Hand-over after the visit to a rental firm that hires out warehouse trucks.

**What they want.** A laser-guided pallet stacker that drives itself, and that a walking attendant can take over by hand. Their customers lack drivers for the night shift. Hired trucks get rammed, overloaded and badly washed. The firm's mechanics must be able to change dented panels or the drive motor at the hirer's site with hand tools.

**Work.** 1,600 kg at a load centre of 600 mm, set down on beams 3,200 mm above the floor. Top height in 45 s or less, loaded. At least 1.3 m/s empty. Level indoor floors with joints, people about.

**Room.**
- It passes doors 2,500 mm high.
- Under a mezzanine of that same height it must raise a pallet by 1,000 mm.
- At most 1,000 mm wide and 2,700 mm long, forks included.
- At most 1,500 kg with its battery, for the delivery lorry's tail lift.

**What it must fit.**
- Pallets of 800 × 1,200 mm, entered from the 800 end. The two openings are 227.5 mm wide and 100 mm high, either side of a 145 mm middle block. No boards cross underneath.
- The firm's 24 V, 210 Ah batteries: tray 212 × 624 × 627 mm (the last is the height), 192 kg, with fixing feet and a handle at each end, and a 320 A connector to DIN 43589. Depots have roller trolleys but no crane.

**Standards.** ISO 3691-4 for driverless trucks, with the functions that protect people at performance level d (ISO 13849-1).

**Numbers.** 200 a year. They compare us with a manual stacker plus a driver's wage, so the build cost has to stay under EUR 25,000. Processes and suppliers are open.

The designer's answer:

**What a pallet at 3.2 m does to the truck**

To set a pallet on a 3,200 mm beam, the forks must reach about 3,300 mm. I give them 3,600 mm of lift from a lowered height of 90 mm, which is 10 mm under the top of the pallet's opening. The payload weighs 15.7 kN and hangs 788 mm behind the middle of the mast rails, so the mast sees 12.4 kNm at any height. That moment, and the sideways stability of a high load, govern the design.

**Where the wheels can stand**

A counterbalanced truck has no legs, but the limits rule it out. With front wheels under the mast, the load pulls with 1,600 × 0.79 = 1,260 kg·m. A 1,500 kg truck with a 1,550 mm body answers with about 1,500 × 0.59 = 880 kg·m, and it tips. Legs outside the pallet would need 800 + 2 × 125 = 1,050 mm of width, which is too much.

The pallets are open underneath, so the legs run inside the forks. Each is a 125 × 55 mm S355 flat bar, sawn and milled, with laser-cut cheeks at its end. The load stands 30 mm beyond the roller pivots. Counting half the truck's mass as well, the four load rollers carry (1,636 + 600) / 4 = 560 kg each, against a rating of 700. At the floor plate's edge that bends a leg with 11.0 kN × 692 mm / 63,000 mm³ = 120 MPa. Each pair of rollers sits in a rocker, so both share the load over floor joints.

Two sprung castors steady the front corners. They yield 1.5 mm and then stand solid, so the truck rolls 1.5 / 275 = 0.3° at most before it has its full width. Soft springs would let a raised load rock it.

**A mast that lifts before it grows**

A plain two-stage mast needs a stroke of 1,605 mm and, with 545 mm between its rollers, rails of at least 2,150 mm. Raising a pallet by 1,000 mm pushes its top up by 500, through the mezzanine. A two-stage mast with its own free-lift ram could just fit, but its rails would end at about 2,240 mm, level with the navigation scanner's window. I take three stages. The lowered mast is 1,950 mm high and the scanner looks over it. The price is two more rails and four more rollers.

A centre ram first raises the forks 1,200 mm inside the mast; two side rams then raise the stages. All three hang on one pump line, with no sequence valve. Besides the load, an estimated 170 kg rise at twice the ram's speed in the free lift, and 320 kg in the main lift, where the middle stage adds 140 kg at single speed:

- Centre piston, 66 mm: 35 kN / 3,421 mm² = 102 bar.
- Side rams, 2 × 40 mm: 39 kN / 2,513 mm² = 155 bar.

The centre ram therefore moves first by itself. The rams take 5.1 l, so the power unit has an 8 l tank. Lowering is by gravity; a check valve holds the load, and each cylinder has a burst valve.

The rails are 120 × 40 × 16 mm S355 channel. The payload bends a pair with 12.4 kNm / 146,600 mm³ = 84 MPa. With the stages' own weight and the rollers' local pressure I estimate 145 MPa, still to be tested. Each main chain carries 1,920 kg × 9.81 m/s² / 2 = 9.4 kN and breaks at 66.7 kN, a factor of 7. The sheaves are of C45 with induction-hardened chain treads, because soft ones would be the first part of the mast to wear. The hose and the fork cable run in a second track on the same sheaves.

**Forks that hide the legs**

Each fork is a folded 6.35 mm channel over two 19 mm ribs, 185 mm wide in the 227.5 mm opening. At the heel the ribs alone carry 7.85 kN × 590 mm / 26,800 mm³ = 173 MPa in S355. They sweep up behind the carriage face, so no cross weld lies at the largest moment. A sprung flap reports the pallet. Pressed home, it holds the pallet about 11 mm off the heel, or 24 mm if the load is flush with the pallet's edge, which adds 1 to 3% to the mast's moment.

**One wheel that drives and steers**

Two driven wheels steered by their speed difference would need two traction drives, each with gearbox, brake and controller. A single wheel needs one, plus a 400 W steering motor with its controller; the cost aim decides for the single wheel. Its motor stands upright on the steering axis, so it turns within its own diameter. A spur stage and a bought bevel set give 67/18 × 37/6 = 23:1.

- Speed: 2,900 rpm gives 1.5 m/s on the 230 mm tyre.
- Push: 130 Nm gives 1,130 N. Rolling 2,800 kg at 2% resistance takes 550 N.
- Steering: 54 Nm × 90/18 = 270 Nm before losses. Turning the wheel on the spot at its 1,000 kg rating takes about 0.8 × 9,810 N × 17.5 mm = 137 Nm.

The gear case is sand-cast iron, because one shape has to hold two crossing shafts and an oil bath. The unit hangs in a bought slewing bearing. Its milled seat is in a plate that is screwed in after welding, so weld distortion can't reach the gears.

**The battery across the truck**

Lengthwise, the battery would add 624 - 212 = 412 mm and make the truck 2,764 mm long. It stands across, between two bulkheads, and slides out sideways on acetal strips through a 232 × 658 mm hatch onto a trolley. The plate above the hatch also takes the mast's pull, so the hatch has rounded upper corners.

**Skins for hired trucks**

The frame, ties and covers are laser-cut plate and sheet, bent where needed, because 200 trucks a year would not pay for press tools. For the same reason the ABS hood is vacuum-formed; only the tiller's small shells are injection-moulded. It comes off forward after four screws and the leads of its switches, then the steel front cover after two more.

**Power, signals and stopping**

A 300 A fuse feeds the pump (170 A), steering (50 A) and traction, which is held to 80 A while the pump runs. Motor leads have a free loop over the steering axis. One harness climbs to the control box on the mast.

A floor scanner in the nose, three safety edges and the stop buttons reach a two-channel safety controller. Each channel drops one of two main contactors in series and one torque-off input of each motor controller; either lets the brake fall in.

The panel computer limits speed by load and height, but it isn't safety-rated. So a safety-rated switch with two outputs stands on a post on the floor plate and looks at the front edge of a fork's rib. It loses the rib when the forks are about 90 mm up. From there on the safety controller stops the truck if it exceeds the speed that is safe at full load and height.

**Putting it together and getting it apart**

The welded chassis takes the drive plate, rollers and castors first, then the drive unit from below. The nested mast is lowered in as one piece, bolted down and shimmed at the sides. Mast covers, battery and control box follow, and the hood goes on last. For a motor change, hood and front cover come off, then the encoder, the brake and four long bolts. The 15 kg motor lifts out forward with its pinion, and the gearbox's lid stays on.

**Check against the brief**

- 1,600 kg at 600 mm: static hand sums hold. The highest, at the fork heel with the flap's 24 mm, is 7.85 kN × 614 mm / 26,800 mm³ = 180 MPa; 19 mm S355 yields at 345. Fatigue of the heel and its welds must still be worked out; load test to be done.
- 3,200 mm beams: height met. Forks reach 3,690 mm, less an estimated 38 mm of sag at the tips. The pallet's depth on the beams is corrected for the mast's lean; to be tested.
- 2,500 mm doors: met, 2,269 mm over the scanner.
- 1,000 mm lift under the mezzanine: met, 1,200 mm without growing.
- Width: met, 886 of 1,000 mm, over the side reflectors.
- Length: met, 2,352 of 2,700 mm, about 2,390 with the tiller lowered.
- Mass: estimated at 1,200 kg; to be weighed.
- Lift time: 600/40 + 1,200/55 = 37 s; to be tested.
- Speed: 1.5 m/s by calculation; to be tested.
- Pallet and battery: met by size, with 185 mm forks in 227.5 mm openings, a 212 mm tray in a 232 mm hatch and a DIN 43589 plug. Battery change and site repairs to be tried.
- ISO 3691-4: the whole truck is still to be assessed.
- Performance level d: driving itself nose first, laid out for it, and to be assessed. By hand, not shown: the scanner is muted, and the tiller's belly and tilt switches reach only the traction controller. They need two channels into the safety controller. Forks first, missed: only fork-tip sensors look that way, so the truck must creep there or the area be fenced. With people about, that side needs safety-rated detection of people before release, and it must also work with a pallet on the forks; where it can look past the pallet is still to be found.
- Overload: the pump stops above 1,600 kg, judged by oil pressure in the free lift; to be tested.
- Ramming and washing: not shown. The nose's impact load must be worked out, and ingress ratings set for the electrics and the vented battery bay.
- Cost: not costed; the parts have to be priced against EUR 25,000. Single drive wheel, bought gear set and power unit, flat-cut plate and formed hood serve it.

**Weak spots**

- The load rollers stand only 455 mm apart over their outer edges. Sideways stability at full height needs a tilt test, and speed is limited by load and height. The same test must give the speed that the safety controller allows with raised forks.
- The mast leans toward the load by an estimated 54 mm at full load. The computer corrects fork height for the sag, and it stops the truck short by the lean at that load and height, or the pallet would land up to 54 mm too deep on its beams. The load test must give the true values for both.
- A raised mast blocks part of the scanner's rear view. If the truck can't hold its position by the rest, it needs a second scanner.
- The mast-head units draw 67 W / 24 V = 2.8 A through a single plug on the IO board, whose contacts and tracks must be rated for it.

design.py (build123d, millimetres) builds the pieces and their assembly, and ends with product, the parts list, where each made piece names the folder of its shop programs. Its other words: bodies: what moves as one, the first standing still; joins: how the copies of a body hold; joints: a tree, each at 0 in the pose drawn; stops: copies that meet at the end of a range; loops: pins that close a linkage; couples: gears, screws, belts and cables; followers: pushed along until they touch; rolls: how it runs on the floor; springs: their two ends; cables: drawn only; order: each copy with the way it comes from, and how far; show: about six seconds of the product at work; along: threaded on before the wire is fixed; carries: the load of its use; yearly: how many are made in a year; spec: the ratings, loads, sizes and flows of such a product; drives: what moves each axis; tools: tool points with their payload; unit: two parts of one bought reducer or screw. Part 1 of 7:

FILE: design.py
"""Laser-guided pallet stacker, 1,600 kg, with a three-stage mast. The forks point to +x."""

import math
from functools import cache

from build123d import *


# Stock sheet and plate
T1, T2, T3, T5, T6, T8, T10, T13, T16, T19, T25 = 0.91, 1.9, 3.04, 4.76, 6.35, 7.94, 9.53, 12.7, 15.88, 19.05, 25.4
SIDES = (-1, 1)
PITCH = {3: 0.5, 4: 0.7, 5: 0.8, 6: 1, 8: 1.25, 10: 1.5, 12: 1.75, 16: 2}
CLEAR = {3: 3.4, 4: 4.5, 5: 5.5, 6: 6.6, 8: 9, 10: 11, 12: 13.5, 16: 17.5}
G14_D, G14_PITCH = 13.16, 1.337  # G1/4 oil port
BEARING_FIT, HOUSING_FIT, DOWEL_FIT = 0.01, 0.03, 0.03  # k5 on a shaft, N7 round a taper bearing's cup or a turning outer ring, a hole's undersize for an m6 dowel
CLINCH_HOLE = {4: 5.4, 5: 6.4, 6: 8.7}  # for self-clinching nuts
SHIM_COUNT = 4  # leaves of 0.91 in a shim pack as drawn; the fitter adds or takes out

# Body
HALF = 400
NOSE_X, NOSE_R, NOSE_ANGLE, CORNER_R = -158, 1500, 10, 150
SIDE_Y = HALF - T2
INSIDE_Y = SIDE_Y - T8
SILL_Z, SKIRT_TOP, SKIRT_END_X = 40, 253, 60
POST_TOP, POST_X, REAR_X, REAR_TOP = 846, 137, 650, 770
BAY_FRONT, BAY_REAR, BAY_TOP = 218, 486, 885  # outer faces of the two bulkheads, top of the lid
HATCH_X, HATCH_Z, HATCH_R = (236, 468), (92, 750), (15, 40)  # the battery slides out here; the rail above it carries the mast's moment
STEP_R = 70  # that rail sweeps down to the mast's bolt
DOOR_X, DOOR_Z = (212, 487), (76, 795)
DOOR_SCREWS = [(x, z) for x in (224, 475) for z in (270, 600)]  # away from the hatch's corners
LID_SCREWS = [(x, 820) for x in (224, 475)]
LID_R = 20
VENT_X, VENT_Z, VENT_SIZE = 350, (200, 236, 272), (170, 14)
DOOR_GRIP, DOOR_GRIP_SIZE, DOOR_EYE, DOOR_EYE_D = (347, 714), (132, 26), (400, 702), 50
COVER_Z, COVER_TOP, EAR_TOP = 245, 690, 848
COVER_FOOT_X, KNEE_X, EAR_X = 80, 8, (100, 157)
COVER_SCREW_Y, COVER_SCREW_Z = 231, 293
NAMEPLATE, NAMEPLATE_SIZE = (115, 169), (130, 86)
FLOOR_Z, FLOOR_END_X = 80, 698
FLOOR_TOP = FLOOR_Z + T13
BEARER_SECTION, BEARER_END_Y = (80, 40), 358  # flat bars under the floor's rear edge carry the mast's feet onto the legs
BATTERY_X, BATTERY_SIZE = 352, (212, 624, 627)  # DIN 43535 tray, 24 V
STRIP_X, STRIP_SIZE, STRIP_SCREWS, BATTERY_SCREW_Y = (BATTERY_X - 70, BATTERY_X + 70), (50, 770), (-290, 0, 290), 332  # it slides on two strips
BATTERY_Z = FLOOR_TOP + T5
BATTERY_SCREWS = [(x, s * BATTERY_SCREW_Y) for s in SIDES for x in STRIP_X]
PLUG_AT, PLUG_SIZE = (320, -130), (84, 190, 46)  # DIN 43589, 320 A
PLUG_NOSE = (68, 32, 30)  # the battery's half reaches into the truck's (width, length, height), where its sprung contacts grip
PLUG_SCREWS = [(PLUG_AT[0] + dx, PLUG_AT[1] + 48) for dx in (-52, 52)]
LID_WAY_AT, LID_WAY = (PLUG_AT[0], -298), (110, 100)  # the battery's half of the plug drops through, and leaves with the battery
LID_GROMMET_AT, LID_GROMMET_D = (PLUG_AT[0], 105), 40
LOOP_X, LOOP_Z = (268, 378), 790  # the battery's leads
POWER_WAY, SIGNAL_WAY, HOSE_WAY, WAY_D = (-320, 830), (-235, 830), (-40, 760), 40  # through the bulkheads

# Hood
HOOD_WALL, HOOD_TOP, HOOD_CROWN_R, HOOD_END_X = 3, 920, 3000, 210
HOOD_DRAFT, HOOD_LEAN, HOOD_EDGE_R, HOOD_GAP = 2, 4, 24, 1.5
SCOOP_Z, SCOOP_X, SCOOP_R, SCOOP_EDGE_R = 722, (-22, 88), 45, 12
HUMP_HALF, HUMP_DRAFT = 152, 6
HUMP_SCREW, HUMP_SOCKET, HUMP_CAP_D = (5, 862), (-90, 870), 48
HOOD_SLOT = 90  # it runs from the tiller's pivot to the rear edge, so the hood slides off forward
DECK_SCREW_X, DECK_SCREW_Y = 192, 310
DISCONNECT_AT, KEY_AT = (145, -205), (-65, 40)
BUTTON_HOLE = 22.5  # for 22 mm buttons

# Scanner guard and safety edges
GUARD_X, GUARD_HALF, GUARD_CORNER = -340, 335, (-258, 240)
GUARD_Z, GUARD_TOP, GUARD_BROW_Z = 28, 205, 172
GUARD_SLIT_Z, GUARD_SLIT_X = (122, 162), -135
GUARD_FLOOR_TOP = 66
GUARD_LUG_Y, GUARD_SCREW_Z = 180, (95, 165)
FLOOR_SCANNER_X = -258
EDGE_Z, SIDE_EDGE_Z, EDGE_SIZE = 46, 52, (42, 38)  # standing out, high
SIDE_EDGE_X, SIDE_EDGE_SCREWS = (5, 675), (110, 340, 570)
MARKER_SIZE = (75, 20)
FRONT_EDGE_SCREWS = (-180, 0, 180)
EDGE_BOX_Z, EDGE_BOX_SCREWS = 95, (-100, 100)
EDGE_BOX_SIZE = (220, 40, 26)

# Legs and load rollers
STEER_X, WHEELBASE = 40, 1350
FORK_Y, FORK_WIDTH, FORK_LENGTH, FORK_TOP, HEEL_X = 192.5, 185, 1150, 90, 820
LEG_WIDTH, LEG_Z, LEG_END_X, LEG_TIP_X = 125, 25, 1255, 1550
LEG_REBATE, CHEEK_LAP = 160, 145  # the cheeks are let into the leg's sides and welded all round
LOAD_X = STEER_X + WHEELBASE
LOAD_ROLLER_D, LOAD_ROLLER_WIDTH, LOAD_ROLLER_STEP = 80, 70, 55
ROCKER_Z, ROCKER_GAP, ROCKER_SWING, AXLE_D, ROCKER_GROOVE_D = 52, 76.5, 3.7, 20, 17
AXLE_PLAY, AXLE_PIN = 0.02, (4, 30)  # g6 in the bearings
CASTER_AT, CASTER_D, CASTER_TOP, CASTER_TRAIL, CASTER_PLATE = (100, 275), 150, 235, 30, (175, 140)
CASTER_HOLES = [(a * 70, b * 52.5) for a in SIDES for b in SIDES]
CASTER_PIVOT, CASTER_PEG, CASTER_GIVE = (-42, -112), (-12, -66), 1.2  # the sprung arm, below the plate; after 1.5 at the wheel it stands on a solid stop
CASTER_SPRING_X, CASTER_SEATS = 21, (-63, -30)
CASTER_SHELF_Z = CASTER_TOP + SHIM_COUNT * T1  # a shim comes out for each 0.9 that the drive tyre wears

# Drive unit, about the steering axis
WHEEL_D, WHEEL_WIDTH, RIM_D = 230, 70, 180
AXLE_Z = WHEEL_D / 2
SPUR_MODULE, MOTOR_TEETH, SPUR_TEETH, BEVEL_RATIO = 2, 18, 67, 37 / 6
SHAFT_Y = SPUR_MODULE * (MOTOR_TEETH + SPUR_TEETH) / 2
CASE_TOP, DISH_Z, DISH_FLOOR, DISH_R, DISH_WALL = 288, 236, 247, 86, 14
BARREL_R, BARREL_BORE, NECK_R = 84, 134, 44
NOSE_Y, CUP_Y, BARREL_Y, COVER_Y = 6, 18, 50, 130
CONE_Y, FAR_CONE_Y = CUP_Y + 18.25, 100
CARTRIDGE_D, CARTRIDGE_Z, CARTRIDGE_SEAT_Z, CARTRIDGE_FLANGE = 58, 184, 245, (84, 6)
PINION_BACK_Z, SPUR_Z, SPUR_TOP = 181, 251.25, 276
CASE_SCREWS = [(s * x, y) for s in SIDES for x, y in ((30, -73), (79, 30), (79, 95), (38, 154))]
LID_DOWELS, DOWEL_D, DOWEL_PLAY, IRON_FIT = [(s * 79, 62.5) for s in SIDES], 6, 0.02, 0.01  # the dowels sit lightly in the iron case
COVER_PCD, CARTRIDGE_PCD, WHEEL_PCD = 151, 71, 76
COVER_LEAD, COVER_LEAD_ANGLE, COVER_LEAD_R = 2.5, 20, 1  # the case's lead-in for the cover's O-ring, with rounded edges (ISO 3601-2)
COVER_MOUTH_R = BARREL_BORE / 2 + COVER_LEAD * math.tan(math.radians(COVER_LEAD_ANGLE))
OIL_PLUGS, SHIM = [(0, s * 52) for s in SIDES], 0.5  # level and drain; DIN 988 shims are chosen to set the bevel mesh and the wheel shaft's preload
WEB_Y, WHEEL_KEY_Y = (-22, -10), 68
MOTOR_D, MOTOR_LENGTH, MOTOR_SPIGOT, MOTOR_PCD = 138, 235, 95, 115  # IEC FT115 face
MOTOR_BOLT, MOTOR_BOLT_SINK = 240, 9  # four bolts pass down through the motor, so it comes off from above
BRAKE_HEIGHT, BRAKE_PCD = 48, 112
LID_TOP = CASE_TOP + T16
SLEW_BORE, SLEW_D, SLEW_HEIGHT, SLEW_STEP, SLEW_PCD = 160, 295, 35, 3, (184, 270)
SLEW_RECESS, PILOT_PLAY = 2, 0.05  # a milled recess in the drive plate seats and centres the slewing ring
DRIVE_PLATE_Z = LID_TOP + SLEW_STEP + SLEW_HEIGHT - SLEW_RECESS
DRIVE_PLATE_TOP = DRIVE_PLATE_Z + T19
DRIVE_PLATE_HALF, LEDGE_X, LEDGE_SHIM = 256, -55, 1  # the finished plate is screwed onto two welded ledges, on peelable shims
DRIVE_SCREWS = [(-30, 212), (55, 234), (146, 234), (148, 142)]
STEER_MODULE, RING_TEETH, STEER_TEETH = 2.5, 90, 18
STEER_Y = -STEER_MODULE * (RING_TEETH + STEER_TEETH) / 2
RING_Z, RING_SEAT_Z = (364, 386), 370
BRIDGE_Z, BRIDGE_HALF, GEARMOTOR_SPIGOT, GEARMOTOR_PCD = 400, 80, 50, 70
BRIDGE_SCREWS = [(s * 112, STEER_Y + dy) for s in SIDES for dy in (-28, 22)]
BRIDGE_DOWELS, CENTRE_SWITCH_REACH = [(s * 112, STEER_Y - 3) for s in SIDES], 22
STEER_STOP_R, STEER_STOP_ANGLE, STEER_STOP_D = 158, 99, 16  # the pins meet 3 degrees past the controller's limit
BACKLASH = 0.1

# Under the hood
PUMP_AT, PUMP_PORT_Z, PUMP_HOLES = (BAY_FRONT - T10 - 67.5, 262), 642, (-41, 41)  # two M10, 82 apart
TANK_PLAN, FILLER_AT = (260, 180), (-160, 0)  # the 8 l tank reaches forward from its neck, beside the centre switch
PANEL_Y, PANEL_Z = (-382, -122), (405, 795)
PANEL_SCREWS = [(y, z) for y in (-368, -136) for z in (419, 781)]
PANEL_UNITS = {  # middle, body (wide, high, deep), distance of the two screws
    "Traction controller": ((-298, 535), (150, 170, 70), 190),
    "Steering controller": ((-170, 505), (84, 110, 50), 130),
    "Converter": ((-170, 675), (80, 130, 45), 150),
    "Main contactor": ((-340, 705), (56, 70, 62), 90),
    "Main fuse": ((-265, 705), (36, 90, 34), 110),
    "Steering fuse": ((-229, 705), (24, 50, 24), 66),
    "Control fuse": ((-297.5, 705), (20, 40, 24), 56),
}
PUMP_FUSE_AT, PUMP_FUSE_SCREWS = (60, 778), (-55, 55)
TRANSDUCER_AT, TRANSDUCER_LENGTH = (-55, 20, 0), 60  # on the power unit's valve block
HORN_AT = (70, 690)
CONTACTOR_AT, RELAY_AT, RELAY_SIZE, RELAY_SPAN = (-75, 665), (50, 485), (70, 90, 45), 110  # the second main contactor and the safety relay stand on the bulkhead
DISTRIBUTOR_AT, DISTRIBUTOR_SCREWS = (-60, 470), (-68, 68)
EDGE_LEAD_AT, FRONT_LEAD_AT, SCANNER_LEAD_Z = (198, 368), (-316, -135), 110  # where the leads of the safety edges and the scanner pass

# Mast
MAST_TOP, RAIL_X, RAIL_DEPTH, RAIL_FLANGE, RAIL_WALL, RAIL_GAP = 1950, 632, 120, 40, 16, 3  # the channel's section is sized for the rated load at full height
RAIL_FRONT = RAIL_X - RAIL_DEPTH / 2
OUTER_Y, MIDDLE_Y, INNER_Y, CARRIAGE_Y = (345 - k * (RAIL_FLANGE + RAIL_GAP) for k in range(4))
FOOT_TOP, RAIL_Z = FLOOR_TOP + T16, 112
FOOT_SCREWS = [(x, 368) for x in (512, 548, 666)]
MAST_BOLT, MAST_BLOCK = (600, 745), 50
MAST_BLOCK_Y = INSIDE_Y - SHIM_COUNT * T1  # the mast goes in with room on both sides, and shims fill it
STAGE_ROLLER_Z, CARRIAGE_ROLLER_Z, CHEEK_RIM = (155, 700), (155, 655), 42  # at the stops the upper rollers are still wholly in their channels
ROLLER_D, ROLLER_WIDTH, STUB_D = 87.5, 22.5, 40  # the rollers are sold in steps of 0.3 and chosen to suit the channel
STUB_SPIGOT, STUB_SOCKET = 20, 6  # the stub's hole is blind, so the side roller's track inside the web is unbroken
SIDE_ROLLER, SIDE_PLAY, THRUST_BORE, THRUST_SEAT, THRUST_PEG = (18, 16), 0.2, 30, 5.5, (7, 4)  # shims under each side roller set its play to the next rail's web
SIDE_ROLLER_Z = RAIL_GAP + RAIL_FLANGE - RAIL_WALL - SIDE_PLAY - SIDE_ROLLER[0] / 2
MAIN_STROKE, FREE_STROKE = 1200, 600
TIE_X, LOW_TIE_Z, TOP_TIE_Z, TIE_END_X, TIE_BEND_R = 490, (1340, 1580), (1660, 1790), 615, 15
MAST_COVER_Z, MAST_COVER_Y, MAST_COVER_END_X = 775, 267, 585
MAST_COVER_SCREW_X, MAST_COVER_SCREW_Z = 545, (850, 1076, 1528)
PANE_HALF, PANE_Z, PANE_THICK, PANE_HOLE = 305, (BAY_TOP + 3, 1247), 5, 8  # a clear screen shuts the mast between battery lid and control box
PANE_SCREWS, PANE_WAY_AT, PANE_WAY = [(287, z) for z in (1000, 1200)], (-234, 968), (30, 84)  # the harness passes it at a slant
PANE_X = TIE_X - T2 - PANE_THICK
PANE_LEAD_AT = (-259, 1170)  # the forks' cable has a hole of its own
STAGE_TIE_X, MIDDLE_TIE_X = RAIL_FRONT - T13, RAIL_FRONT - T5 - T13
SHELF_Z, BRACE_Z, GUSSET_Y, INNER_TIE = 182, 420, 52, 80
SHELF_TOP = SHELF_Z + T25
HEAD_Z, HEAD_HALF, HEAD_GUSSET_X = 1915, OUTER_Y - 6, RAIL_FRONT - T3 - T13
HEAD_WEB_X = HEAD_GUSSET_X - T13
HEAD_WEB_Z, HEAD_WEB_HALF = 1795, 287  # the web runs on to the rams, and its edge stops the inner mast below the rims of the sheaves
HEAD_GUSSET_Y, HEAD_GUSSET_Z = (MIDDLE_Y - RAIL_FLANGE + 6, MIDDLE_Y - 6), HEAD_WEB_Z - 10  # where a gusset laps each end of it and lies on the rail
CHAIN, CHAIN_D, CHAIN_PIN = "leaf chain LH1044", 15, 5.96  # ISO 4347, pitch 15.875, laced 4 x 4: its plates' depth and its pins
COMB, COMB_SLOT, COMB_PITCH, COMB_END = (16, 24, 36), (5.3, 20), 10.07, 7.9  # ISO 4347 clevis for that chain's inner link; it ends this far past the pin
SHEAVE_TREAD, SHEAVE_RIM, SHEAVE_WIDTH, SHEAVE_GAP, SHEAVE_BORE = 80, 100, 44, 2, 30  # ISO 4347: the tread is five pitches across at least
SHEAVE_R = (SHEAVE_TREAD + CHAIN_D) / 2  # to the middle of the chain
CHAIN_TRACK, HOSE_TRACK = 16.5, 37.5  # from the face that carries the sheave
CHAIN_TRACK_WIDTH, HOSE_TRACK_WIDTH = 24, 13  # ISO 4347: 1.05 times the 22.8 pins of an LH1044 chain
SHEAVE_Y, SHEAVE_Z = 210, 1848  # the rims lie 17 under the mast head, so chain and hose slip over them from the front
KEEPER_R, KEEPER_ANGLE, KEEPER_SIZE = 63, 40, (8.4, 12, 40)  # two screwed sleeves over each sheave then keep them in their tracks
STOP_BLOCK, STOP_BLOCK_Y, STOP_BLOCK_SCREWS, OVERRUN = (54, 40), 187, (-13, 13), 5  # inner mast and carriage meet solid stops this far past their strokes
STAGE_STOP_Z = HEAD_WEB_Z - MAIN_STROKE - OVERRUN - STOP_BLOCK[1] / 2
CARRIAGE_STOP_Z = CARRIAGE_ROLLER_Z[1] + CHEEK_RIM + 2 * FREE_STROKE + OVERRUN + STOP_BLOCK[1] / 2
STEADY_Z = STAGE_STOP_Z + CARRIAGE_STOP_Z - MAST_TOP + INNER_TIE  # both inner ties are one piece, the upper turned over
OUTER_RUN, INNER_RUN = SHEAVE_Y + SHEAVE_R, SHEAVE_Y - SHEAVE_R
CHAIN_X, HOSE_X = HEAD_WEB_X - CHAIN_TRACK, HEAD_WEB_X - HOSE_TRACK
CHAIN_LUG_Z, CHAIN_BLOCK_Z, CHAIN_BLOCK_EARS = 1670, 330, (-31, 31)
CHAIN_LUG_Y = 272  # the side cylinder's bleed screw passes this edge on its way in
CHAIN_POST_Y, CHAIN_POST_Z, CHAIN_POST_X = 224, (1515, 1782), 545
TAKE_UP, ADJUSTER_STUD, ANCHOR_STUD, NUT_HEIGHT, LOCK_NUT_HEIGHT, ANCHOR_PIN = 50, 102, 52, 10.8, 6, (3, 20)  # M12
HOSE_D, FORK_CABLE_D, CLIP_BAND, CLIP_REACH, CLIP_SPACER = 12, 7, 2.5, 11, 30
TIE_CLIP_AT, FOOT_CLIP_AT, STEADY_CLIP_AT, CABLE_WAY_AT, BRACE_WAY_AT = (257, 1730), (118, 300), (-136.5, -40), (-125, 250), (590, -122)
SIDE_RAM_AT, FREE_RAM_X = (530, 310), RAIL_X
FREE_RAM_TOP, HANGER_Y, HANGER_WIDTH, FREE_SHEAVE_Z = 985, 46, 80, 923
WELD_LAND, CROSSHEAD_THICK = 10, 40  # the crosshead overhangs its hangers, for a fillet all round each
FREE_CHAIN_Y, FREE_CABLE_Y = HANGER_Y + T25 + CHAIN_TRACK, HANGER_Y + T25 + HOSE_TRACK
LIMIT_SENSOR_AT, LIMIT_SENSOR_REACH = (-225, 1362), 59
MANIFOLD_AT, MANIFOLD_SCREWS, MANIFOLD_PORT_X = (525, HOSE_WAY[0]), (-50, 50), 509
ENCODER_AT, ENCODER_SCREWS = (632, -150), (-42, 42)
WIRE_AT = (ENCODER_AT[0] + 40, ENCODER_AT[1])

# Cylinders, from the seat upward: ram, barrel, wall, piston's height, the ram's seat above it, gland's thread, head, the seal's outside and its groove's length, stroke, stop tube
SIDE_CYLINDER = dict(ram=40, barrel=55, wall=4, piston=22, seat=8, thread=55, head=62, seal=50, groove=8, stroke=MAIN_STROKE, tube=100)
FREE_CYLINDER = dict(ram=56, barrel=76, wall=5, piston=36, seat=-4, thread=75, head=84, seal=66, groove=8, stroke=FREE_STROKE, tube=0)
PORT_Z, BARREL_Z, FOOT_SPIGOT, PISTON_Z = 18, 44, 5, 54  # the piston stays above the weld between foot and barrel
PORT_FLAT, OIL_WAY, VALVE_LENGTH = (24, 2), (-17, 6), 30
HEAD_SPIGOT, HEAD_HEIGHT, NECK_SOCKET, NECK_TOP, NECK_LEAD = 6, 76, 24, 46, (1.5, 4.5)  # a cone of 18 degrees leads the piston's seal into the barrel
BREATHER_Z, O_RING_Z, GLAND_THREAD_Z, GUIDE_RING_Z, ROD_SEAL_Z, SPANNER_Z, WIPER_Z = 9, 15.5, 28, 30, 50, 64, 70  # above the barrel's end
O_RING_CORD, O_RING_GROOVE, THREAD_RELIEF = 2.5, (1.95, 3.3), 4
PISTON_SEAL_Z, BLEED_SEAT = 8, (12.7, 0.8)
BARREL_LUG_X, STOP_TUBE = 562, (45, 2)

# Carriage
FACE_X, FACE_HALF, FACE_Z = HEEL_X - T16, 330, (108, 545)
RIB_X, RIB_TOP, FORK_BEND_R, FORK_TAPER = 705, 72, 11, 110
RIB_Y = FORK_WIDTH / 2 - T6 - T19
TRAVEL_SWITCH_X, TRAVEL_SWITCH_AT, TRAVEL_SWITCH_REACH = 672, (FORK_Y - RIB_Y - T19 / 2, 140), 31  # it looks at an inner rib's front edge, and loses it when the forks are 90 up
HEEL_R, HEEL_RELIEF, HEEL_END_X = 35, 9, 1050  # at the heel the ribs are let in flush with the fork's top, and sweep up behind the face, clear of its welds
LEAD_GROOVE, LEAD_GROOVE_Z, LEAD_GROOVE_R = (6.35, 5.5), 60, 50  # the tip sensor's lead runs in the inner rib, under the fork's flange
RIB_HOLES = [(772, 400), (1300, 42), (1660, 42)]  # by these a grooved rib is screwed to the mill's table
FORK_END_X, FORK_EDGE_Z = HEEL_X + FORK_LENGTH, LEG_Z + 3
FORK_NOSE_HALF, FORK_NOSE_Z, TIP_WINDOW = 42, 52, (24, 14)
YOKE_Z, YOKE_X = 215, FREE_RAM_X + SHEAVE_R - 18
YOKE_PLAY = 0.5  # on each side of an inner rib, in the chain yoke's slots
FLAP_X, FLAP_HALF, FLAP_Z, FLAP_TOP = 845, FACE_HALF + 9.7 - T3, (105, 490), 560
FLAP_PIVOT, FLAP_STOP_Z, FLAP_SWING = (HEEL_X - T16 / 2, 520), 140, 2
PALLET_SWITCH_AT, PALLET_SWITCH_REACH, SPRING_SEAT_X = (0, 130), 23, HEEL_X - 9
FLAP_SPRINGS, FLAP_STOPS = ([(s * y, PALLET_SWITCH_AT[1]) for s in SIDES for y in ys] for ys in ((60,), (28, 200)))
TIP_SENSOR_X, TIP_SENSOR_SCREWS = FORK_END_X - 30, (-16, 16)
JUNCTION_AT, JUNCTION_SCREWS, RIB_LEAD_AT = (-50, 180), (-36, 36), (750, 150)

# Tiller; the arm and the yoke are drawn about the hinge
TILLER_SEAT_Z, PIVOT_TOP, YOKE_SEAT_Z = 800 + T6, 908, 924
PIVOT_D, PIVOT_PCD, PIVOT_STOP_R, PIVOT_FINGER_D, PIVOT_SLOT = 84, 66, 33, 10, (11.113, 9)  # the slot is as wide as a stock end mill
PIVOT_FINGER_SINK = 12  # the countersink that leads the finger in
HINGE_BACK, HINGE_Z, TILT = 45, 1015, 85
YOKE_SCREWS = [(-19, 0), (0, -19), (0, 19)]
ARM_X, ARM_SECTION, ARM_Z = -38, (50, 40, 3), (55, 222)
YOKE_GAP, HINGE_D = 54, 16
HINGE_PRESS, HINGE_PLAY, HINGE_RELIEF = 0.03, 0.025, 2  # only the pin's near end is pressed; the rest is f7, for the wrapped bushes
GAS_FOOT, GAS_EYE_Z = (-30, -30), 208
TILT_STOP_R, TILT_STOP_D, TILT_STOP_ANGLE = 33, 10, 135  # angles about the hinge count from straight down, the way the arm tilts
TILT_CAM_R, DRIVE_ZONE = 44.5, (12, 73)  # between these tilts the cam stands 1.5 over the switch; upright and fully down the truck brakes
BOOT_SCREW, TILT_SENSOR_Z, TILT_SENSOR_SCREWS = (22, -45), -58, (-7, 7)
NECK_Z, HEAD_LEAN = 175, 11
THROTTLE_Z, BELLY_Z = 272, 300  # along the head
HEAD_SCREWS = [(s * y, z) for s in SIDES for y, z in ((80, 132), (126, 180))]
HEAD_CLAMP_Z, HEAD_RIBS = 192, (38, 246, 281)
SHELL, MOULD_DRAFT = 3, 1
THROTTLE_SIZE, THROTTLE_TURN, BELLY_TRAVEL = (44, 56, 50), 35, 3
BELLY_PIVOT, BELLY_SWING, BELLY_PIN = (22, 4), 6, (4, 72)  # the pad swings on a pin at its rear; a second pin, as far in front, keeps it from lifting
BELLY_LUG_Y, BELLY_LUG, BELLY_GRIP, BELLY_WINDOW, PLUNGER_TOP = 30.5, 4, 0.1, 9.5, 1
BELLY_LUG_TOP = BELLY_Z + BELLY_PIVOT[1] + 8
KEYPAD_AT, KEYPAD_SIZE, KEYPAD_WINDOW, KEYPAD_SCREWS = (41.5, 190), (60, 70), (50, 36), (-27, 27)  # on the face that is uppermost when the tiller is lowered
BELLY_LEAD_AT = (8, -32)
ANGLE_SENSOR_SCREWS = (-28, 28)
MOTOR_HUB, TILLER_HUB, HUB_SCREW = (10, 22, 20), (24 + BEARING_FIT, 32, 14), 3  # the sensors' magnet hubs: shaft, outside, height; an M3 x 3 holds each

# Control box and mast head
BOX_X, BOX_HALF, BOX_CORNER, BOX_Z = 336, 350, (415, 280), (1250, 1570)
FASCIA_Z, FASCIA_STEP_Y = (1372, 1445), (187, 262)
BOX_WINDOW_HALF, BOX_WINDOW_Z = 180, (1384, 1552)
BOX_SCREWS = [(s * 168, z) for s in SIDES for z in (1400, 1536)]
DISPLAY_Z, DISPLAY_SIZE, BUTTON_Z, BUTTON_Y = 1484, (210, 84), 1406, (85, 0, -85)
STOP_AT, SIDE_LAMP_AT, SIDE_LAMP_SCREWS = (452, 1369), (453, 1510), (-36, 36)
SERVICE_Z = 1296
BOARD_AT, BOARD_SIZE, BOARD_THICK = (85, 1468), (130, 90), 1.6
BOARD_HOLES = [(a * 60, b * 40) for a in SIDES for b in SIDES]
SAFETY_AT, SAFETY_SCREWS = (-80, 1468), (-58, 58)
RISER_AT, HARNESS_AT, SMALL_WAY_D = (445, 215), (450, -235), 16
WEDGE_HALF, WEDGE_Z = 290, (1590, 1915)
WEDGE_NOSE, WEDGE_THROAT, WEDGE_FOOT_X = (218, 1840), (395, 1685), 355
WEDGE_SCREWS = [(s * 100, z) for s in SIDES for z in (1685, 1765)]
CHEEK_SCREWS = [(258, 1790), (354, 1625)]
SCREEN_SIZE, SCREEN_SCREWS = (330, 176), [(a * 154, b * 77) for a in SIDES for b in SIDES]
SCREEN_PANEL, SCREEN_PANEL_SCREWS = (540, 216), [(a * 255, b * 85) for a in SIDES for b in SIDES]
WEDGE_WINDOW = (480, 176)
PEDESTAL_X, PEDESTAL_SIZE = 353, (110, 240, 236)  # long, wide, high
NAVIGATOR_SCREWS = [(a * 38, b * 68) for a in SIDES for b in SIDES]
NAVIGATOR_LEAD_Y, ROOF_LEAD_Y = 88, 100
BEACON_AT, ANTENNA_AT = (345, -182), (452, -232)
VISOR_X, VISOR_HALF, VISOR_Z = 128, 85, 1876
VISOR_SCREWS = [(s * 66, 1896) for s in SIDES]
HIGH_SCANNER_X, BLUE_LAMP_X = 172, 143


# Places


def aim(point, way, x=None):
    """A place at the point whose z points the given way."""
    return Plane(origin=point, z_dir=way, x_dir=x).location


def on_x(x):
    return Plane.YZ.offset(x).location


def on_y(y):
    """A plate drawn in (x, z) lies from y toward -y."""
    return Plane.XZ.offset(-y).location


def on_z(z):
    return Pos(0, 0, z)


def upright_pair(inner_y, thick):
    return [on_y(-inner_y), on_y(inner_y + thick)]


def flat_pair(z, thick):
    """A plate drawn for the +y side, and the same turned over for the other."""
    return [Pos(0, 0, z + thick) * Rot(180, 0, 0), Pos(0, 0, z)]


def cross_pair(x, thick):
    """A plate drawn in (y, z) for the +y side, and the same turned round for the other."""
    return [on_x(x + thick) * Rot(0, 180, 0), on_x(x)]


def ring_of(diameter, count, start=0):
    return [(diameter / 2 * math.cos(a), diameter / 2 * math.sin(a)) for a in (math.radians(start + 360 * k / count) for k in range(count))]


def spots(points, z=0, frame=Pos()):
    return [frame * Pos(x, y, z) for x, y in points]


def turned_by(point, angle):
    a = math.radians(angle)
    return point[0] * math.cos(a) - point[1] * math.sin(a), point[0] * math.sin(a) + point[1] * math.cos(a)


def on_nose(y, z, inset=0):
    """On the curved front, facing out, with x level."""
    a = math.asin(y / NOSE_R)
    out = Vector(-math.cos(a), math.sin(a), 0)
    return aim(Vector(NOSE_X + NOSE_R, 0, z) + out * (NOSE_R - inset), out, Vector(0, 0, 1).cross(out))


def on_crown(x, y, inset=0):
    """On the hood's top, facing out."""
    out = Vector(0, y / HOOD_CROWN_R, math.sqrt(1 - (y / HOOD_CROWN_R) ** 2))
    return aim(Vector(x, 0, HOOD_TOP - HOOD_CROWN_R) + out * (HOOD_CROWN_R - inset), out, (1, 0, 0))


def hump_y(z, inset=0):
    a = math.radians(HUMP_DRAFT)
    return HUMP_HALF - (z - SCOOP_Z) * math.tan(a) - inset / math.cos(a)


def on_hump(side, inset=0, at=HUMP_SCREW):
    """On the side of the hood's hump, facing out."""
    x, z = at
    a = math.radians(HUMP_DRAFT)
    return aim((x, side * hump_y(z), z), (0, side * math.cos(a), math.sin(a)), (1, 0, 0)) * Pos(0, 0, -inset)


def on_side(side, x, y, z):
    """On a face that looks sideways, with the place's x along the truck's."""
    return aim((x, side * y, z), (0, side, 0), (1, 0, 0))


def facing_front(x, y, z):
    """On a face that looks to -x, with the place's y upward."""
    return aim((x, y, z), (-1, 0, 0), (0, -1, 0))


OVER = Rot(180, 0, 0)
DRIVE = Pos(STEER_X, 0, 0)
AXLE = aim((0, 0, AXLE_Z), (0, 1, 0), (1, 0, 0))  # z runs along the wheel shaft, toward the gear case
HINGE = Pos(STEER_X + HINGE_BACK, 0, HINGE_Z)
HEAD_ON_ARM = Pos(ARM_X, 0, NECK_Z) * Rot(0, -HEAD_LEAN, 0)
SLANT = Vector(WEDGE_NOSE[0] - WEDGE_THROAT[0], 0, WEDGE_NOSE[1] - WEDGE_THROAT[1])
WEDGE_SLOPE = aim(Vector(WEDGE_THROAT[0], 0, WEDGE_THROAT[1]) + SLANT / 2, Vector(0, -1, 0).cross(SLANT), (0, -1, 0))
SCREEN = WEDGE_SLOPE * on_z(T2)
SERVICE = on_side(-1, STOP_AT[0], BOX_HALF - T2, SERVICE_Z)
HANDSET = on_hump(-1, at=HUMP_SOCKET)
BASE, TOP = (Align.CENTER, Align.CENTER, Align.MIN), (Align.CENTER, Align.CENTER, Align.MAX)
CUT = Mode.SUBTRACT


# Sketch and hole features


def rounded(corners):
    """A polygon's face; a corner given as (x, y, r) has that radius."""
    points, ends = [Vector(*c[:2]) for c in corners], []
    for k, (corner, p) in enumerate(zip(corners, points)):
        r = corner[2] if len(corner) > 2 else 0
        a, b = (points[k - 1] - p).normalized(), (points[(k + 1) % len(points)] - p).normalized()
        half = math.radians(a.get_angle(b)) / 2
        ends.append((p + a * (r / math.tan(half)), p + (a + b).normalized() * (r / math.sin(half) - r), p + b * (r / math.tan(half))) if r else (p, None, p))
    edges = []
    for (start, middle, end), following in zip(ends, ends[1:] + ends[:1]):
        if middle is not None:
            edges.append(Edge.make_three_point_arc(start, middle, end))
        if (following[0] - end).length > 1e-6:
            edges.append(Edge.make_line(end, following[0]))
    face = Face(Wire(edges))
    return face if face.normal_at().Z > 0 else -face


def outline(*corners, mode=Mode.ADD):
    add(rounded(corners), mode=mode)


def mirrored(*corners):
    """The corners of one half, followed by their images across the sketch's y axis."""
    return [*corners, *((-c[0], *c[1:]) for c in corners[::-1] if c[0])]


def both_sides(*corners):
    """The corners of the +y half of a plan, followed by those of the other half."""
    return [*corners, *((c[0], -c[1], *c[2:]) for c in corners[::-1] if c[1])]


def oblong(x0, x1, y0, y1, r=0, mode=Mode.ADD):
    outline((x0, y0, r), (x1, y0, r), (x1, y1, r), (x0, y1, r), mode=mode)


def beside(points, distance):
    """The line that runs at that distance to the right of the points."""
    ways = [(Vector(*b[:2]) - Vector(*a[:2])).normalized() for a, b in zip(points, points[1:])]
    rights = [Vector(w.Y, -w.X) for w in ways]
    mitres = [(a + b) / (1 + a.dot(b)) for a, b in zip(rights[:1] + rights, rights + rights[-1:])]
    return [(p[0] + m.X * distance, p[1] + m.Y * distance) for p, m in zip(points, mitres)]


def strip(points, thick, radius):
    """The section of a bent sheet that lies to the right of the points; radius is inside each bend."""
    left, right = [list(p) for p in points], [list(p) for p in beside(points, thick)]
    for k in range(1, len(points) - 1):
        a, b, c = (Vector(*p) for p in points[k - 1:k + 2])
        turns_right = (b - a).cross(c - b).Z < 0
        left[k].append(radius + thick * turns_right)
        right[k].append(radius + thick * (not turns_right))
    outline(*left, *right[::-1])


def holes(points, diameter):
    with Locations(*points):
        Circle(diameter / 2, mode=CUT)


def drill(places, diameter, depth):
    """Holes through a wall, from each place toward its -z."""
    with Locations(*[p * Pos(0, 0, -depth / 2) for p in places]):
        Cylinder(diameter / 2, depth + 1, mode=CUT)


def spun(*profile):
    """The solid that a profile of (radius, z) sweeps about z."""
    return Solid.revolve(Plane.XZ * rounded(profile), 360, Axis.Z)


def turn(*profile, mode=Mode.ADD):
    add(spun(*profile), mode=mode)


def blind(places, diameter, depth):
    r = diameter / 2
    with Locations(*places):
        turn((0, 1), (r, 1), (r, -depth), (0, -depth - 0.6 * r), mode=CUT)


def tapped(places, size, depth):
    """Blind threads, drilled three pitches deeper."""
    core, deep = round(size - PITCH[size] + 0.01, 1) / 2, depth + 3 * PITCH[size]
    with Locations(*places):
        turn((0, 1), (size / 2, 1), (size / 2, -depth), (core, -depth), (core, -deep), (0, -deep - 0.6 * core), mode=CUT)


def countersunk(places, size, depth):
    """For ISO 10642 heads."""
    with Locations(*places):
        CounterSinkHole(CLEAR[size] / 2, 1.12 * size, depth + 0.5, 90)


def block(x0, x1, y0, y1, z0, z1, r=0, mode=Mode.ADD):
    """A box, with its upright edges rounded."""
    add(Solid.extrude(Pos(0, 0, z0) * rounded([(x0, y0, r), (x1, y0, r), (x1, y1, r), (x0, y1, r)]), (0, 0, z1 - z0)), mode=mode)


def post(diameter, z0, z1, at=(0, 0), mode=Mode.ADD):
    with Locations((*at, z0)):
        Cylinder(diameter / 2, z1 - z0, align=BASE, mode=mode)


def teeth(module, count):
    """An involute wheel of 20 degrees with a tooth on +x."""
    pitch_r = module * count / 2
    base, root, tip = pitch_r * math.cos(math.radians(20)), pitch_r - 1.25 * module, pitch_r + module
    roll = lambda r: math.tan(math.acos(base / r)) - math.acos(base / r)
    half = lambda r: math.degrees((math.pi * module / 2 - BACKLASH) / (2 * pitch_r) + roll(pitch_r) - roll(max(r, base)))
    at = lambda r, angle: Vector(*turned_by((r, 0), angle))
    low, step, edges = max(base, root), 360 / count, []
    for a in (step * k for k in range(count)):
        for s in SIDES:
            edges.append(Edge.make_three_point_arc(*(at(r, a + s * half(r)) for r in (low, (low + tip) / 2, tip))))
            if low > root:
                edges.append(Edge.make_line(at(root, a + s * half(root)), at(low, a + s * half(low))))
        edges.append(Edge.make_three_point_arc(at(tip, a - half(tip)), at(tip, a), at(tip, a + half(tip))))
        edges.append(Edge.make_three_point_arc(at(root, a + half(root)), at(root, a + step / 2), at(root, a + step - half(root))))
    add(Face(Wire(edges)))


def nose_plan(inset, rear_x, lean=0):
    """The corners of the body's plan, from the near side round the nose."""
    a = math.radians(NOSE_ANGLE)
    apex, half = NOSE_X + lean + NOSE_R - (NOSE_R - inset) / math.cos(a), HALF - inset
    corner = apex + half * math.tan(a)
    return [(rear_x, -half), (corner, -half, CORNER_R - inset), (apex, 0, NOSE_R - inset), (corner, half, CORNER_R - inset), (rear_x, half)]


def guard_plan(rear_x):
    """The guard's outer face, from the near side round the front."""
    half = [(GUARD_X, GUARD_CORNER[1]), (GUARD_CORNER[0], GUARD_HALF), (rear_x, GUARD_HALF)]
    return [*((x, -y) for x, y in half[::-1]), *half]


def box_plan():
    """The control box's outer face, from the near side round the front."""
    half = [(BOX_X, BOX_CORNER[1]), (BOX_CORNER[0], BOX_HALF), (TIE_X - T2, BOX_HALF)]
    return [*((x, -y) for x, y in half[::-1]), *half]


# Chassis


def make_skirt():
    with BuildPart() as skirt:
        with BuildSketch(Plane.XY.offset(SILL_Z)):
            outline(*nose_plan(T2, SKIRT_END_X), *nose_plan(T2 + T8, SKIRT_END_X)[::-1])
        extrude(amount=COVER_SCREW_Z + 20 - SILL_Z)
        with BuildSketch(Plane.XY.offset(SKIRT_TOP)):  # all but two lugs for the cover's screws
            oblong(NOSE_X - 10, SKIRT_END_X + 10, -HALF, HALF)
            for s in SIDES:
                edges = [on_nose(s * COVER_SCREW_Y + dy, 0, inset).position for dy, inset in ((-20, -5), (20, -5), (20, 20), (-20, 20))]
                outline(*((p.X, p.Y) for p in edges), mode=CUT)
        extrude(amount=100, mode=CUT)
        drill([on_nose(s * COVER_SCREW_Y, COVER_SCREW_Z, T2) for s in SIDES], 6, T8)
        drill([on_nose(s * GUARD_LUG_Y, z, T2) for s in SIDES for z in GUARD_SCREW_Z], CLEAR[8], T8)
        drill([on_nose(0, SCANNER_LEAD_Z, T2)], 25, T8)  # scanner cable
    return skirt.part

def make_side_plate():
    with BuildPart() as plate:
        with BuildSketch():
            outline((SKIRT_END_X, SILL_Z), (REAR_X, SILL_Z, 10), (REAR_X, REAR_TOP, 15), (BAY_REAR, REAR_TOP, STEP_R), (BAY_REAR, POST_TOP), (POST_X, POST_TOP), (SKIRT_END_X, SKIRT_TOP))
            outline(*((HATCH_X[a], HATCH_Z[b], HATCH_R[b]) for a, b in ((0, 0), (1, 0), (1, 1), (0, 1))), mode=CUT)
            holes(DOOR_SCREWS + LID_SCREWS, 6)
            holes([(x, SIDE_EDGE_Z) for x in SIDE_EDGE_SCREWS], 5)
            holes([MAST_BOLT], CLEAR[16])
            holes([(EDGE_LEAD_AT[0], SIDE_EDGE_Z)], 10)
        extrude(amount=T8)
    return plate.part


def bulkhead_sketch():
    outline(*mirrored((INSIDE_Y, FLOOR_TOP), (INSIDE_Y, BAY_TOP - T2, LID_R)))
    holes([SIGNAL_WAY, HOSE_WAY], WAY_D)


def cutout_screws():
    """For the second main contactor and the safety relay."""
    return [(y, z + s * span / 2) for (y, z), span in ((CONTACTOR_AT, PANEL_UNITS["Main contactor"][2]), (RELAY_AT, RELAY_SPAN)) for s in SIDES]


def make_front_bulkhead():
    with BuildPart() as plate:
        with BuildSketch():
            bulkhead_sketch()
            holes([POWER_WAY], WAY_D)
            holes([(PUMP_AT[1] + dy, PUMP_PORT_Z) for dy in PUMP_HOLES], CLEAR[10])
            holes(PANEL_SCREWS, 6)
            holes([HORN_AT], 8)
            holes([(DISTRIBUTOR_AT[0], DISTRIBUTOR_AT[1] + d) for d in DISTRIBUTOR_SCREWS] + [(PUMP_FUSE_AT[0] + d, PUMP_FUSE_AT[1]) for d in PUMP_FUSE_SCREWS] + cutout_screws(), 5)
        extrude(amount=T8)
    return plate.part


def make_rear_bulkhead():
    with BuildPart() as plate:
        with BuildSketch():
            bulkhead_sketch()
        extrude(amount=T8)
    return plate.part


def make_floor_plate():
    with BuildPart() as plate:
        with BuildSketch():
            oblong(BAY_FRONT, FLOOR_END_X, -INSIDE_Y, INSIDE_Y)
            oblong(STRIP_X[0] + 33, STRIP_X[1] - 33, -105, 105, 30, CUT)
            holes([(x, y) for x in STRIP_X for y in STRIP_SCREWS], 4)
            holes([(x, s * y) for x, y in FOOT_SCREWS for s in SIDES], 12)
            holes(BATTERY_SCREWS, 10)
            holes([(MANIFOLD_AT[0], MANIFOLD_AT[1] + d) for d in MANIFOLD_SCREWS] + [(ENCODER_AT[0], ENCODER_AT[1] + d) for d in ENCODER_SCREWS], 6)
        extrude(amount=T13)
    return plate.part


def bearer(length):
    with BuildPart() as bar:
        Box(BEARER_SECTION[0], length, BEARER_SECTION[1])
    return bar.part


def make_middle_bearer():
    return bearer(2 * FORK_Y - LEG_WIDTH)


def make_side_bearer():
    return bearer(BEARER_END_Y - FORK_Y - LEG_WIDTH / 2)


def make_switch_post():
    y, z = TRAVEL_SWITCH_AT
    with BuildPart() as plate:
        with BuildSketch():
            outline((y - 18, FLOOR_TOP), (y + 18, FLOOR_TOP), (y + 18, z + 18, 6), (y - 18, z + 18, 6))
            holes([TRAVEL_SWITCH_AT], 12)
        extrude(amount=T8)
    return plate.part


def make_slide_strip():
    with BuildPart() as part:
        with BuildSketch():
            Rectangle(*STRIP_SIZE)
            holes([(0, s * BATTERY_SCREW_Y) for s in SIDES], CLEAR[10])
        extrude(amount=T5)
        countersunk([Pos(0, y, T5) for y in STRIP_SCREWS], 4, T5)
    return part.part


def steer_stops():
    return [turned_by((0, STEER_STOP_R), s * STEER_STOP_ANGLE) for s in SIDES]


def drive_screws():
    return [(x, s * y) for s in SIDES for x, y in DRIVE_SCREWS]


def make_drive_ledge():
    rear = BAY_FRONT - STEER_X
    with BuildPart() as ledge:  # the steering finger swings past its inner edge
        with BuildSketch():
            outline((rear, 118), (rear, INSIDE_Y), (40, INSIDE_Y), (LEDGE_X, DRIVE_PLATE_HALF, 20), (LEDGE_X, 185, 10), (60, 185, 30), (128, 118, 20))
            holes(DRIVE_SCREWS, 12)
            holes([(EDGE_LEAD_AT[0] - STEER_X, EDGE_LEAD_AT[1])], 14)
        extrude(amount=T19)
    return ledge.part


def make_drive_plate():
    rear = BAY_FRONT - STEER_X
    with BuildPart() as plate:  # its rear edge stands clear of the ledges' welds
        with BuildSketch():
            outline(*both_sides((-175, 120, 40), (LEDGE_X, DRIVE_PLATE_HALF, 40), (rear - 10, DRIVE_PLATE_HALF, 10), (rear - 10, 100, 40), (rear - 3, 50, 40)))
            holes([(0, 0)], STEER_MODULE * (RING_TEETH + 2) + 6)
            holes(ring_of(SLEW_PCD[1], 12, 15), 10)
            holes(BRIDGE_SCREWS, 8)
            holes(BRIDGE_DOWELS, DOWEL_D - DOWEL_FIT)
            holes(steer_stops(), STEER_STOP_D - DOWEL_FIT)
            holes([(0, STEER_STOP_R)], 12)  # centre switch
            holes(drive_screws(), CLEAR[12] + 1)
        extrude(amount=T19)
        post(SLEW_D + PILOT_PLAY, 0, SLEW_RECESS, mode=CUT)
    return plate.part


def make_caster_shelf():
    front, inner = CASTER_AT[0] - CASTER_PLATE[0] / 2 - 2.5, CASTER_AT[1] - CASTER_PLATE[1] / 2 - 2
    with BuildPart() as plate:
        with BuildSketch():
            outline((front, inner, 15), (BAY_FRONT, inner), (BAY_FRONT, INSIDE_Y), (SKIRT_END_X, INSIDE_Y), (front, 2 * CASTER_AT[1] - inner, 15))
            holes([(CASTER_AT[0] + dx, CASTER_AT[1] + dy) for dx, dy in CASTER_HOLES], 10)
            holes([EDGE_LEAD_AT], 14)
        extrude(amount=T13)
    return plate.part


def make_caster_shim():
    with BuildPart() as shim:
        with BuildSketch():
            RectangleRounded(*CASTER_PLATE, 10)
            holes(CASTER_HOLES, CLEAR[10])
        extrude(amount=T1)
    return shim.part


def make_hood_tab():
    with BuildPart() as tab:
        with BuildSketch(Plane.XZ):
            outline((-12, 0), (12, 0), (12, -24, 3), (BAY_FRONT - DECK_SCREW_X, -24), (BAY_FRONT - DECK_SCREW_X, -45), (-12, -45, 10))
        extrude(amount=T13 / 2, both=True)
        tapped([Pos()], 6, 16)
    return tab.part


def make_tiller_bracket():
    low, top = TILLER_SEAT_Z - T6, 882
    with BuildPart() as bracket:
        with BuildSketch(Plane.YZ.offset(-25)):
            strip([(hump_y(top, HOOD_WALL), top), (hump_y(low, HOOD_WALL), low), (-hump_y(low, HOOD_WALL), low), (-hump_y(top, HOOD_WALL), top)], T6, 8)
        extrude(amount=BAY_FRONT + 25)
        seat = Pos(STEER_X, 0, TILLER_SEAT_Z)
        drill([seat], 36, T6)
        drill(spots(ring_of(PIVOT_PCD, 4, 45), 0, seat), CLEAR[8], T6)
        drill(spots([(0, y) for y in ANGLE_SENSOR_SCREWS], 0, seat), 4, T6)
        drill([on_hump(s, HOOD_WALL) for s in SIDES], 6, T6)
    return bracket.part


def make_leg():
    length = LEG_END_X - BAY_FRONT
    with BuildPart() as leg:
        Box(length, LEG_WIDTH, FLOOR_Z - LEG_Z, align=(Align.MIN, Align.CENTER, Align.MIN))
        with Locations(*[(length - LEG_REBATE / 2, s * (LEG_WIDTH - T16) / 2) for s in SIDES]):
            Box(LEG_REBATE, T16, FLOOR_Z - LEG_Z, align=BASE, mode=CUT)
    return leg.part


def make_leg_cheek():
    tail, waist = LEG_END_X - CHEEK_LAP, LEG_END_X - 40
    with BuildPart() as cheek:  # its lap narrows, which leaves a ledge for the fillets
        with BuildSketch():
            outline((tail, LEG_Z + 12.5, 8), (waist, LEG_Z + 5), (LEG_END_X, LEG_Z, 50), (LEG_TIP_X - 50, LEG_Z, 30), (LEG_TIP_X, 40, 8), (LEG_TIP_X, 72, 8), (LEG_TIP_X - 50, FLOOR_Z, 30),
                    (LEG_END_X, FLOOR_Z, 50), (waist, FLOOR_Z - 5), (tail, FLOOR_Z - 12.5, 8))
            holes([(LOAD_X, ROCKER_Z)], AXLE_D)
        extrude(amount=T16)
        drill([aim((LOAD_X, FLOOR_Z, T16 / 2), (0, 1, 0))], 6, FLOOR_Z - ROCKER_Z - 5)
    return cheek.part


def make_leg_nose():
    with BuildPart() as nose:
        with BuildSketch():
            oblong(-50, -8, -(LEG_WIDTH / 2 - T16), LEG_WIDTH / 2 - T16)
        extrude(amount=T19)
    return nose.part


def make_rocker_plate():
    drop = LOAD_ROLLER_D / 2 - ROCKER_Z
    with BuildPart() as plate:
        with BuildSketch():
            outline(*mirrored((LOAD_ROLLER_STEP + 22, drop - 22, 20), (LOAD_ROLLER_STEP + 22, drop + 22, 18), (LOAD_ROLLER_STEP - 10, drop + 22, 10), (20, 24, 20)))
            holes([(0, 0)], AXLE_D)
            holes([(s * LOAD_ROLLER_STEP, drop) for s in SIDES], AXLE_D)
        extrude(amount=T8)
        drill([aim((s * LOAD_ROLLER_STEP, drop + 22, T8 / 2), (0, 1, 0)) for s in SIDES], AXLE_PIN[0], 44)
    return plate.part


def pin(diameter, length, lead=1):
    r, h = diameter / 2, length / 2
    turn((0, -h), (r - lead, -h), (r, lead - h), (r, h - lead), (r - lead, h), (0, h))


def make_rocker_pin():
    with BuildPart() as part:
        pin(AXLE_D - 0.05, LEG_WIDTH)
        z = (LEG_WIDTH - T16) / 2  # the set screw stands in this groove
        turn((ROCKER_GROOVE_D / 2, z - 3.5), (AXLE_D, z - 3.5), (AXLE_D, z + 3.5), (ROCKER_GROOVE_D / 2, z + 3.5), mode=CUT)
    return part.part


def axle_pins():
    return [aim((0, 0, s * (ROCKER_GAP + T8) / 2), (0, 1, 0), (0, 0, 1)) for s in SIDES]


def make_roller_axle():
    with BuildPart() as part:  # it slides through bearings and plates, and a spring pin holds each end
        pin(AXLE_D - AXLE_PLAY, ROCKER_GAP + 2 * T8)
        drill([p * on_z(AXLE_D / 2) for p in axle_pins()], AXLE_PIN[0], AXLE_D)
    return part.part


# Covers


def make_front_cover():
    with BuildPart() as cover:
        with BuildSketch(Plane.XY.offset(COVER_Z)):
            outline(*nose_plan(0, EAR_X[1] + 10), *nose_plan(T2, EAR_X[1] + 10)[::-1])
        extrude(amount=EAR_TOP + 10 - COVER_Z)
        with BuildSketch(Plane.XZ):
            outline((NOSE_X - 20, COVER_Z - 10), (COVER_FOOT_X - 10 * (EAR_X[1] - COVER_FOOT_X) / (EAR_TOP - COVER_Z), COVER_Z - 10), (EAR_X[1], EAR_TOP, 4), (EAR_X[0], EAR_TOP, 20), (KNEE_X, COVER_TOP, 50), (NOSE_X - 20, COVER_TOP))
        extrude(amount=HALF + 10, both=True, mode=Mode.INTERSECT)
        drill([on_nose(s * COVER_SCREW_Y, COVER_SCREW_Z) for s in SIDES], CLEAR[6], T2)
    return cover.part


@cache
def hood_form(inset):
    """The hood as a solid, or with inset the room under it; it runs past the rim and the rear edge."""
    low, high, rear = COVER_TOP - 25, HOOD_TOP + 10, HOOD_END_X + 25
    slope = lambda z, angle: (z - COVER_TOP) * math.tan(math.radians(angle))
    with BuildPart() as form:
        for z in (low, high):
            with BuildSketch(Plane.XY.offset(z)):
                outline(*nose_plan(inset + slope(z, HOOD_DRAFT), rear + slope(high, 3) - slope(z, 3), slope(z, HOOD_LEAN)))
        loft(ruled=True)
        with Locations(aim((0, 0, HOOD_TOP - HOOD_CROWN_R), (1, 0, 0), (0, 0, -1))):
            Cylinder(HOOD_CROWN_R - inset, 1000, mode=Mode.INTERSECT)
        fillet(form.faces().sort_by(Axis.Z)[-1].edges().filter_by(lambda e: e.center().X < rear - 1), HOOD_EDGE_R - inset)
        for s in SIDES:
            add(scoop(s, inset), mode=CUT)
        fillet([e for e in form.edges() if is_crease(form.part, e) and e.bounding_box().max.X < rear - 20 and e.bounding_box().min.Z > low + 1], SCOOP_EDGE_R - inset)
    return form.part


def scoop(side, inset):
    """The hollow beside the hump."""
    ramp = beside([(NOSE_X - 60, SCOOP_Z - 8), (SCOOP_X[0], SCOOP_Z), (SCOOP_X[1], HOOD_TOP), (2 * SCOOP_X[1] - SCOOP_X[0], 2 * HOOD_TOP - SCOOP_Z)], inset)
    corners = [ramp[0], (*ramp[1], SCOOP_R + inset), ramp[3], (ramp[0][0], ramp[3][1])]
    with BuildPart() as hollow:
        with BuildSketch(Plane.XZ):
            outline(*corners)
        extrude(amount=HALF + 50, dir=(0, side, 0))
        flank = Plane(on_hump(side, inset))
        split(bisect_by=flank, keep=Keep.TOP)
        fillet([e for e in hollow.faces().sort_by_distance(flank.origin)[0].edges() if e.center().X > NOSE_X - 40 and e.center().Z < HOOD_TOP + 100], SCOOP_R / 2 + inset)
    return hollow.part


def is_crease(solid, edge):
    point = edge.position_at(0.5)
    normals = [f.normal_at(point) for f in solid.faces() if edge in f.edges()]
    return len(normals) == 2 and normals[0].get_angle(normals[1]) > 3


def hood_rim():
    """The hood's lower edge in (x, z): it follows the red cover."""
    line = beside([(NOSE_X - 20, COVER_TOP), (KNEE_X, COVER_TOP), (EAR_X[0], EAR_TOP), (HOOD_END_X, EAR_TOP)], -HOOD_GAP)
    return [line[0], (*line[1], 50 - HOOD_GAP), (*line[2], 20 + HOOD_GAP), line[3]]


def make_hood():
    with BuildPart() as hood:
        add(hood_form(0))
        add(hood_form(HOOD_WALL), mode=CUT)
        with BuildSketch(Plane.XZ):
            outline(*hood_rim(), (HOOD_END_X, HOOD_TOP + 10), (NOSE_X - 20, HOOD_TOP + 10))
        extrude(amount=HALF + 10, both=True, mode=Mode.INTERSECT)
        with BuildSketch(Plane.XY.offset(HOOD_TOP - 10)):
            with Locations((HOOD_END_X, 0)):
                SlotCenterToCenter(2 * (HOOD_END_X - STEER_X), HOOD_SLOT)
        extrude(amount=20, mode=CUT)
        drill([on_crown(*DISCONNECT_AT), on_crown(*KEY_AT), HANDSET], BUTTON_HOLE, HOOD_WALL)
        drill([on_hump(s) for s in SIDES] + [on_crown(DECK_SCREW_X, s * DECK_SCREW_Y) for s in SIDES], CLEAR[6], HOOD_WALL)
    return hood.part


def make_hood_insert():
    with BuildPart() as insert:  # it stands on the tiller's bracket and fills the hood's slot
        with BuildSketch(Plane.XZ):
            strip([(STEER_X + 20, HOOD_TOP), (HOOD_END_X, HOOD_TOP), (HOOD_END_X, TILLER_SEAT_Z)], T5, 5)
        extrude(amount=HOOD_SLOT / 2 - 1, both=True)
        drill([Pos(STEER_X, 0, HOOD_TOP)], HOOD_SLOT, T5)
    return insert.part


def make_battery_door():
    with BuildPart() as door:
        with BuildSketch():
            oblong(*DOOR_X, *DOOR_Z, 8)
            holes(DOOR_SCREWS, CLEAR[6])
            with Locations(*[(VENT_X, z) for z in VENT_Z]):
                SlotOverall(*VENT_SIZE, mode=CUT)
            with Locations(DOOR_GRIP):
                SlotOverall(*DOOR_GRIP_SIZE, mode=CUT)
            holes([DOOR_EYE], DOOR_EYE_D)
        extrude(amount=T2)
    return door.part


def make_battery_lid():
    with BuildPart() as lid:
        with BuildSketch(Plane.YZ.offset(DOOR_X[0])):
            strip([(-HALF, DOOR_Z[1] + 2), (-HALF, BAY_TOP), (HALF, BAY_TOP), (HALF, DOOR_Z[1] + 2)], T2, LID_R)
        extrude(amount=DOOR_X[1] - DOOR_X[0])
        drill([on_side(s, x, HALF, z) for s in SIDES for x, z in LID_SCREWS], CLEAR[6], T2)
        with BuildSketch(Plane.XY.offset(BAY_TOP)):
            with Locations(LID_WAY_AT):
                RectangleRounded(*LID_WAY, 15)
            with Locations(LID_GROMMET_AT):
                Circle(LID_GROMMET_D / 2)
            oblong(PANE_X - 1, DOOR_X[1], -PANE_HALF - 5, PANE_HALF + 5)  # so it lifts past the mast guard
        extrude(amount=-T2, mode=CUT)
        drill(spots(PLUG_SCREWS, BAY_TOP), CLINCH_HOLE[4], T2)
    return lid.part


def make_nameplate():
    with BuildPart() as plate:
        with BuildSketch():
            RectangleRounded(*NAMEPLATE_SIZE, 3)
        extrude(amount=T1)
    return plate.part


# Scanner guard


def make_guard_wall():
    with BuildPart() as wall:
        with BuildSketch(Plane.XY.offset(GUARD_Z)):
            strip(guard_plan(-112), T3, 8)
        extrude(amount=GUARD_TOP - T3 - GUARD_Z)
        with BuildSketch(Plane.XZ):  # the scanner's slit
            brow = GUARD_CORNER[0] + 12
            outline((GUARD_X - 10, GUARD_SLIT_Z[0]), (GUARD_SLIT_X, GUARD_SLIT_Z[0], 10), (GUARD_SLIT_X, GUARD_SLIT_Z[1], 10), (brow, GUARD_SLIT_Z[1], 5), (brow, GUARD_TOP), (GUARD_X - 10, GUARD_TOP))
        extrude(amount=HALF, both=True, mode=CUT)
        drill([facing_front(GUARD_X, y, EDGE_Z) for y in FRONT_EDGE_SCREWS], CLINCH_HOLE[5], T3)
        drill([facing_front(GUARD_X, FRONT_LEAD_AT[1], EDGE_Z)], 10, T3)
        drill([facing_front(GUARD_X, y, EDGE_BOX_Z) for y in EDGE_BOX_SCREWS], CLEAR[5], T3)
    return wall.part
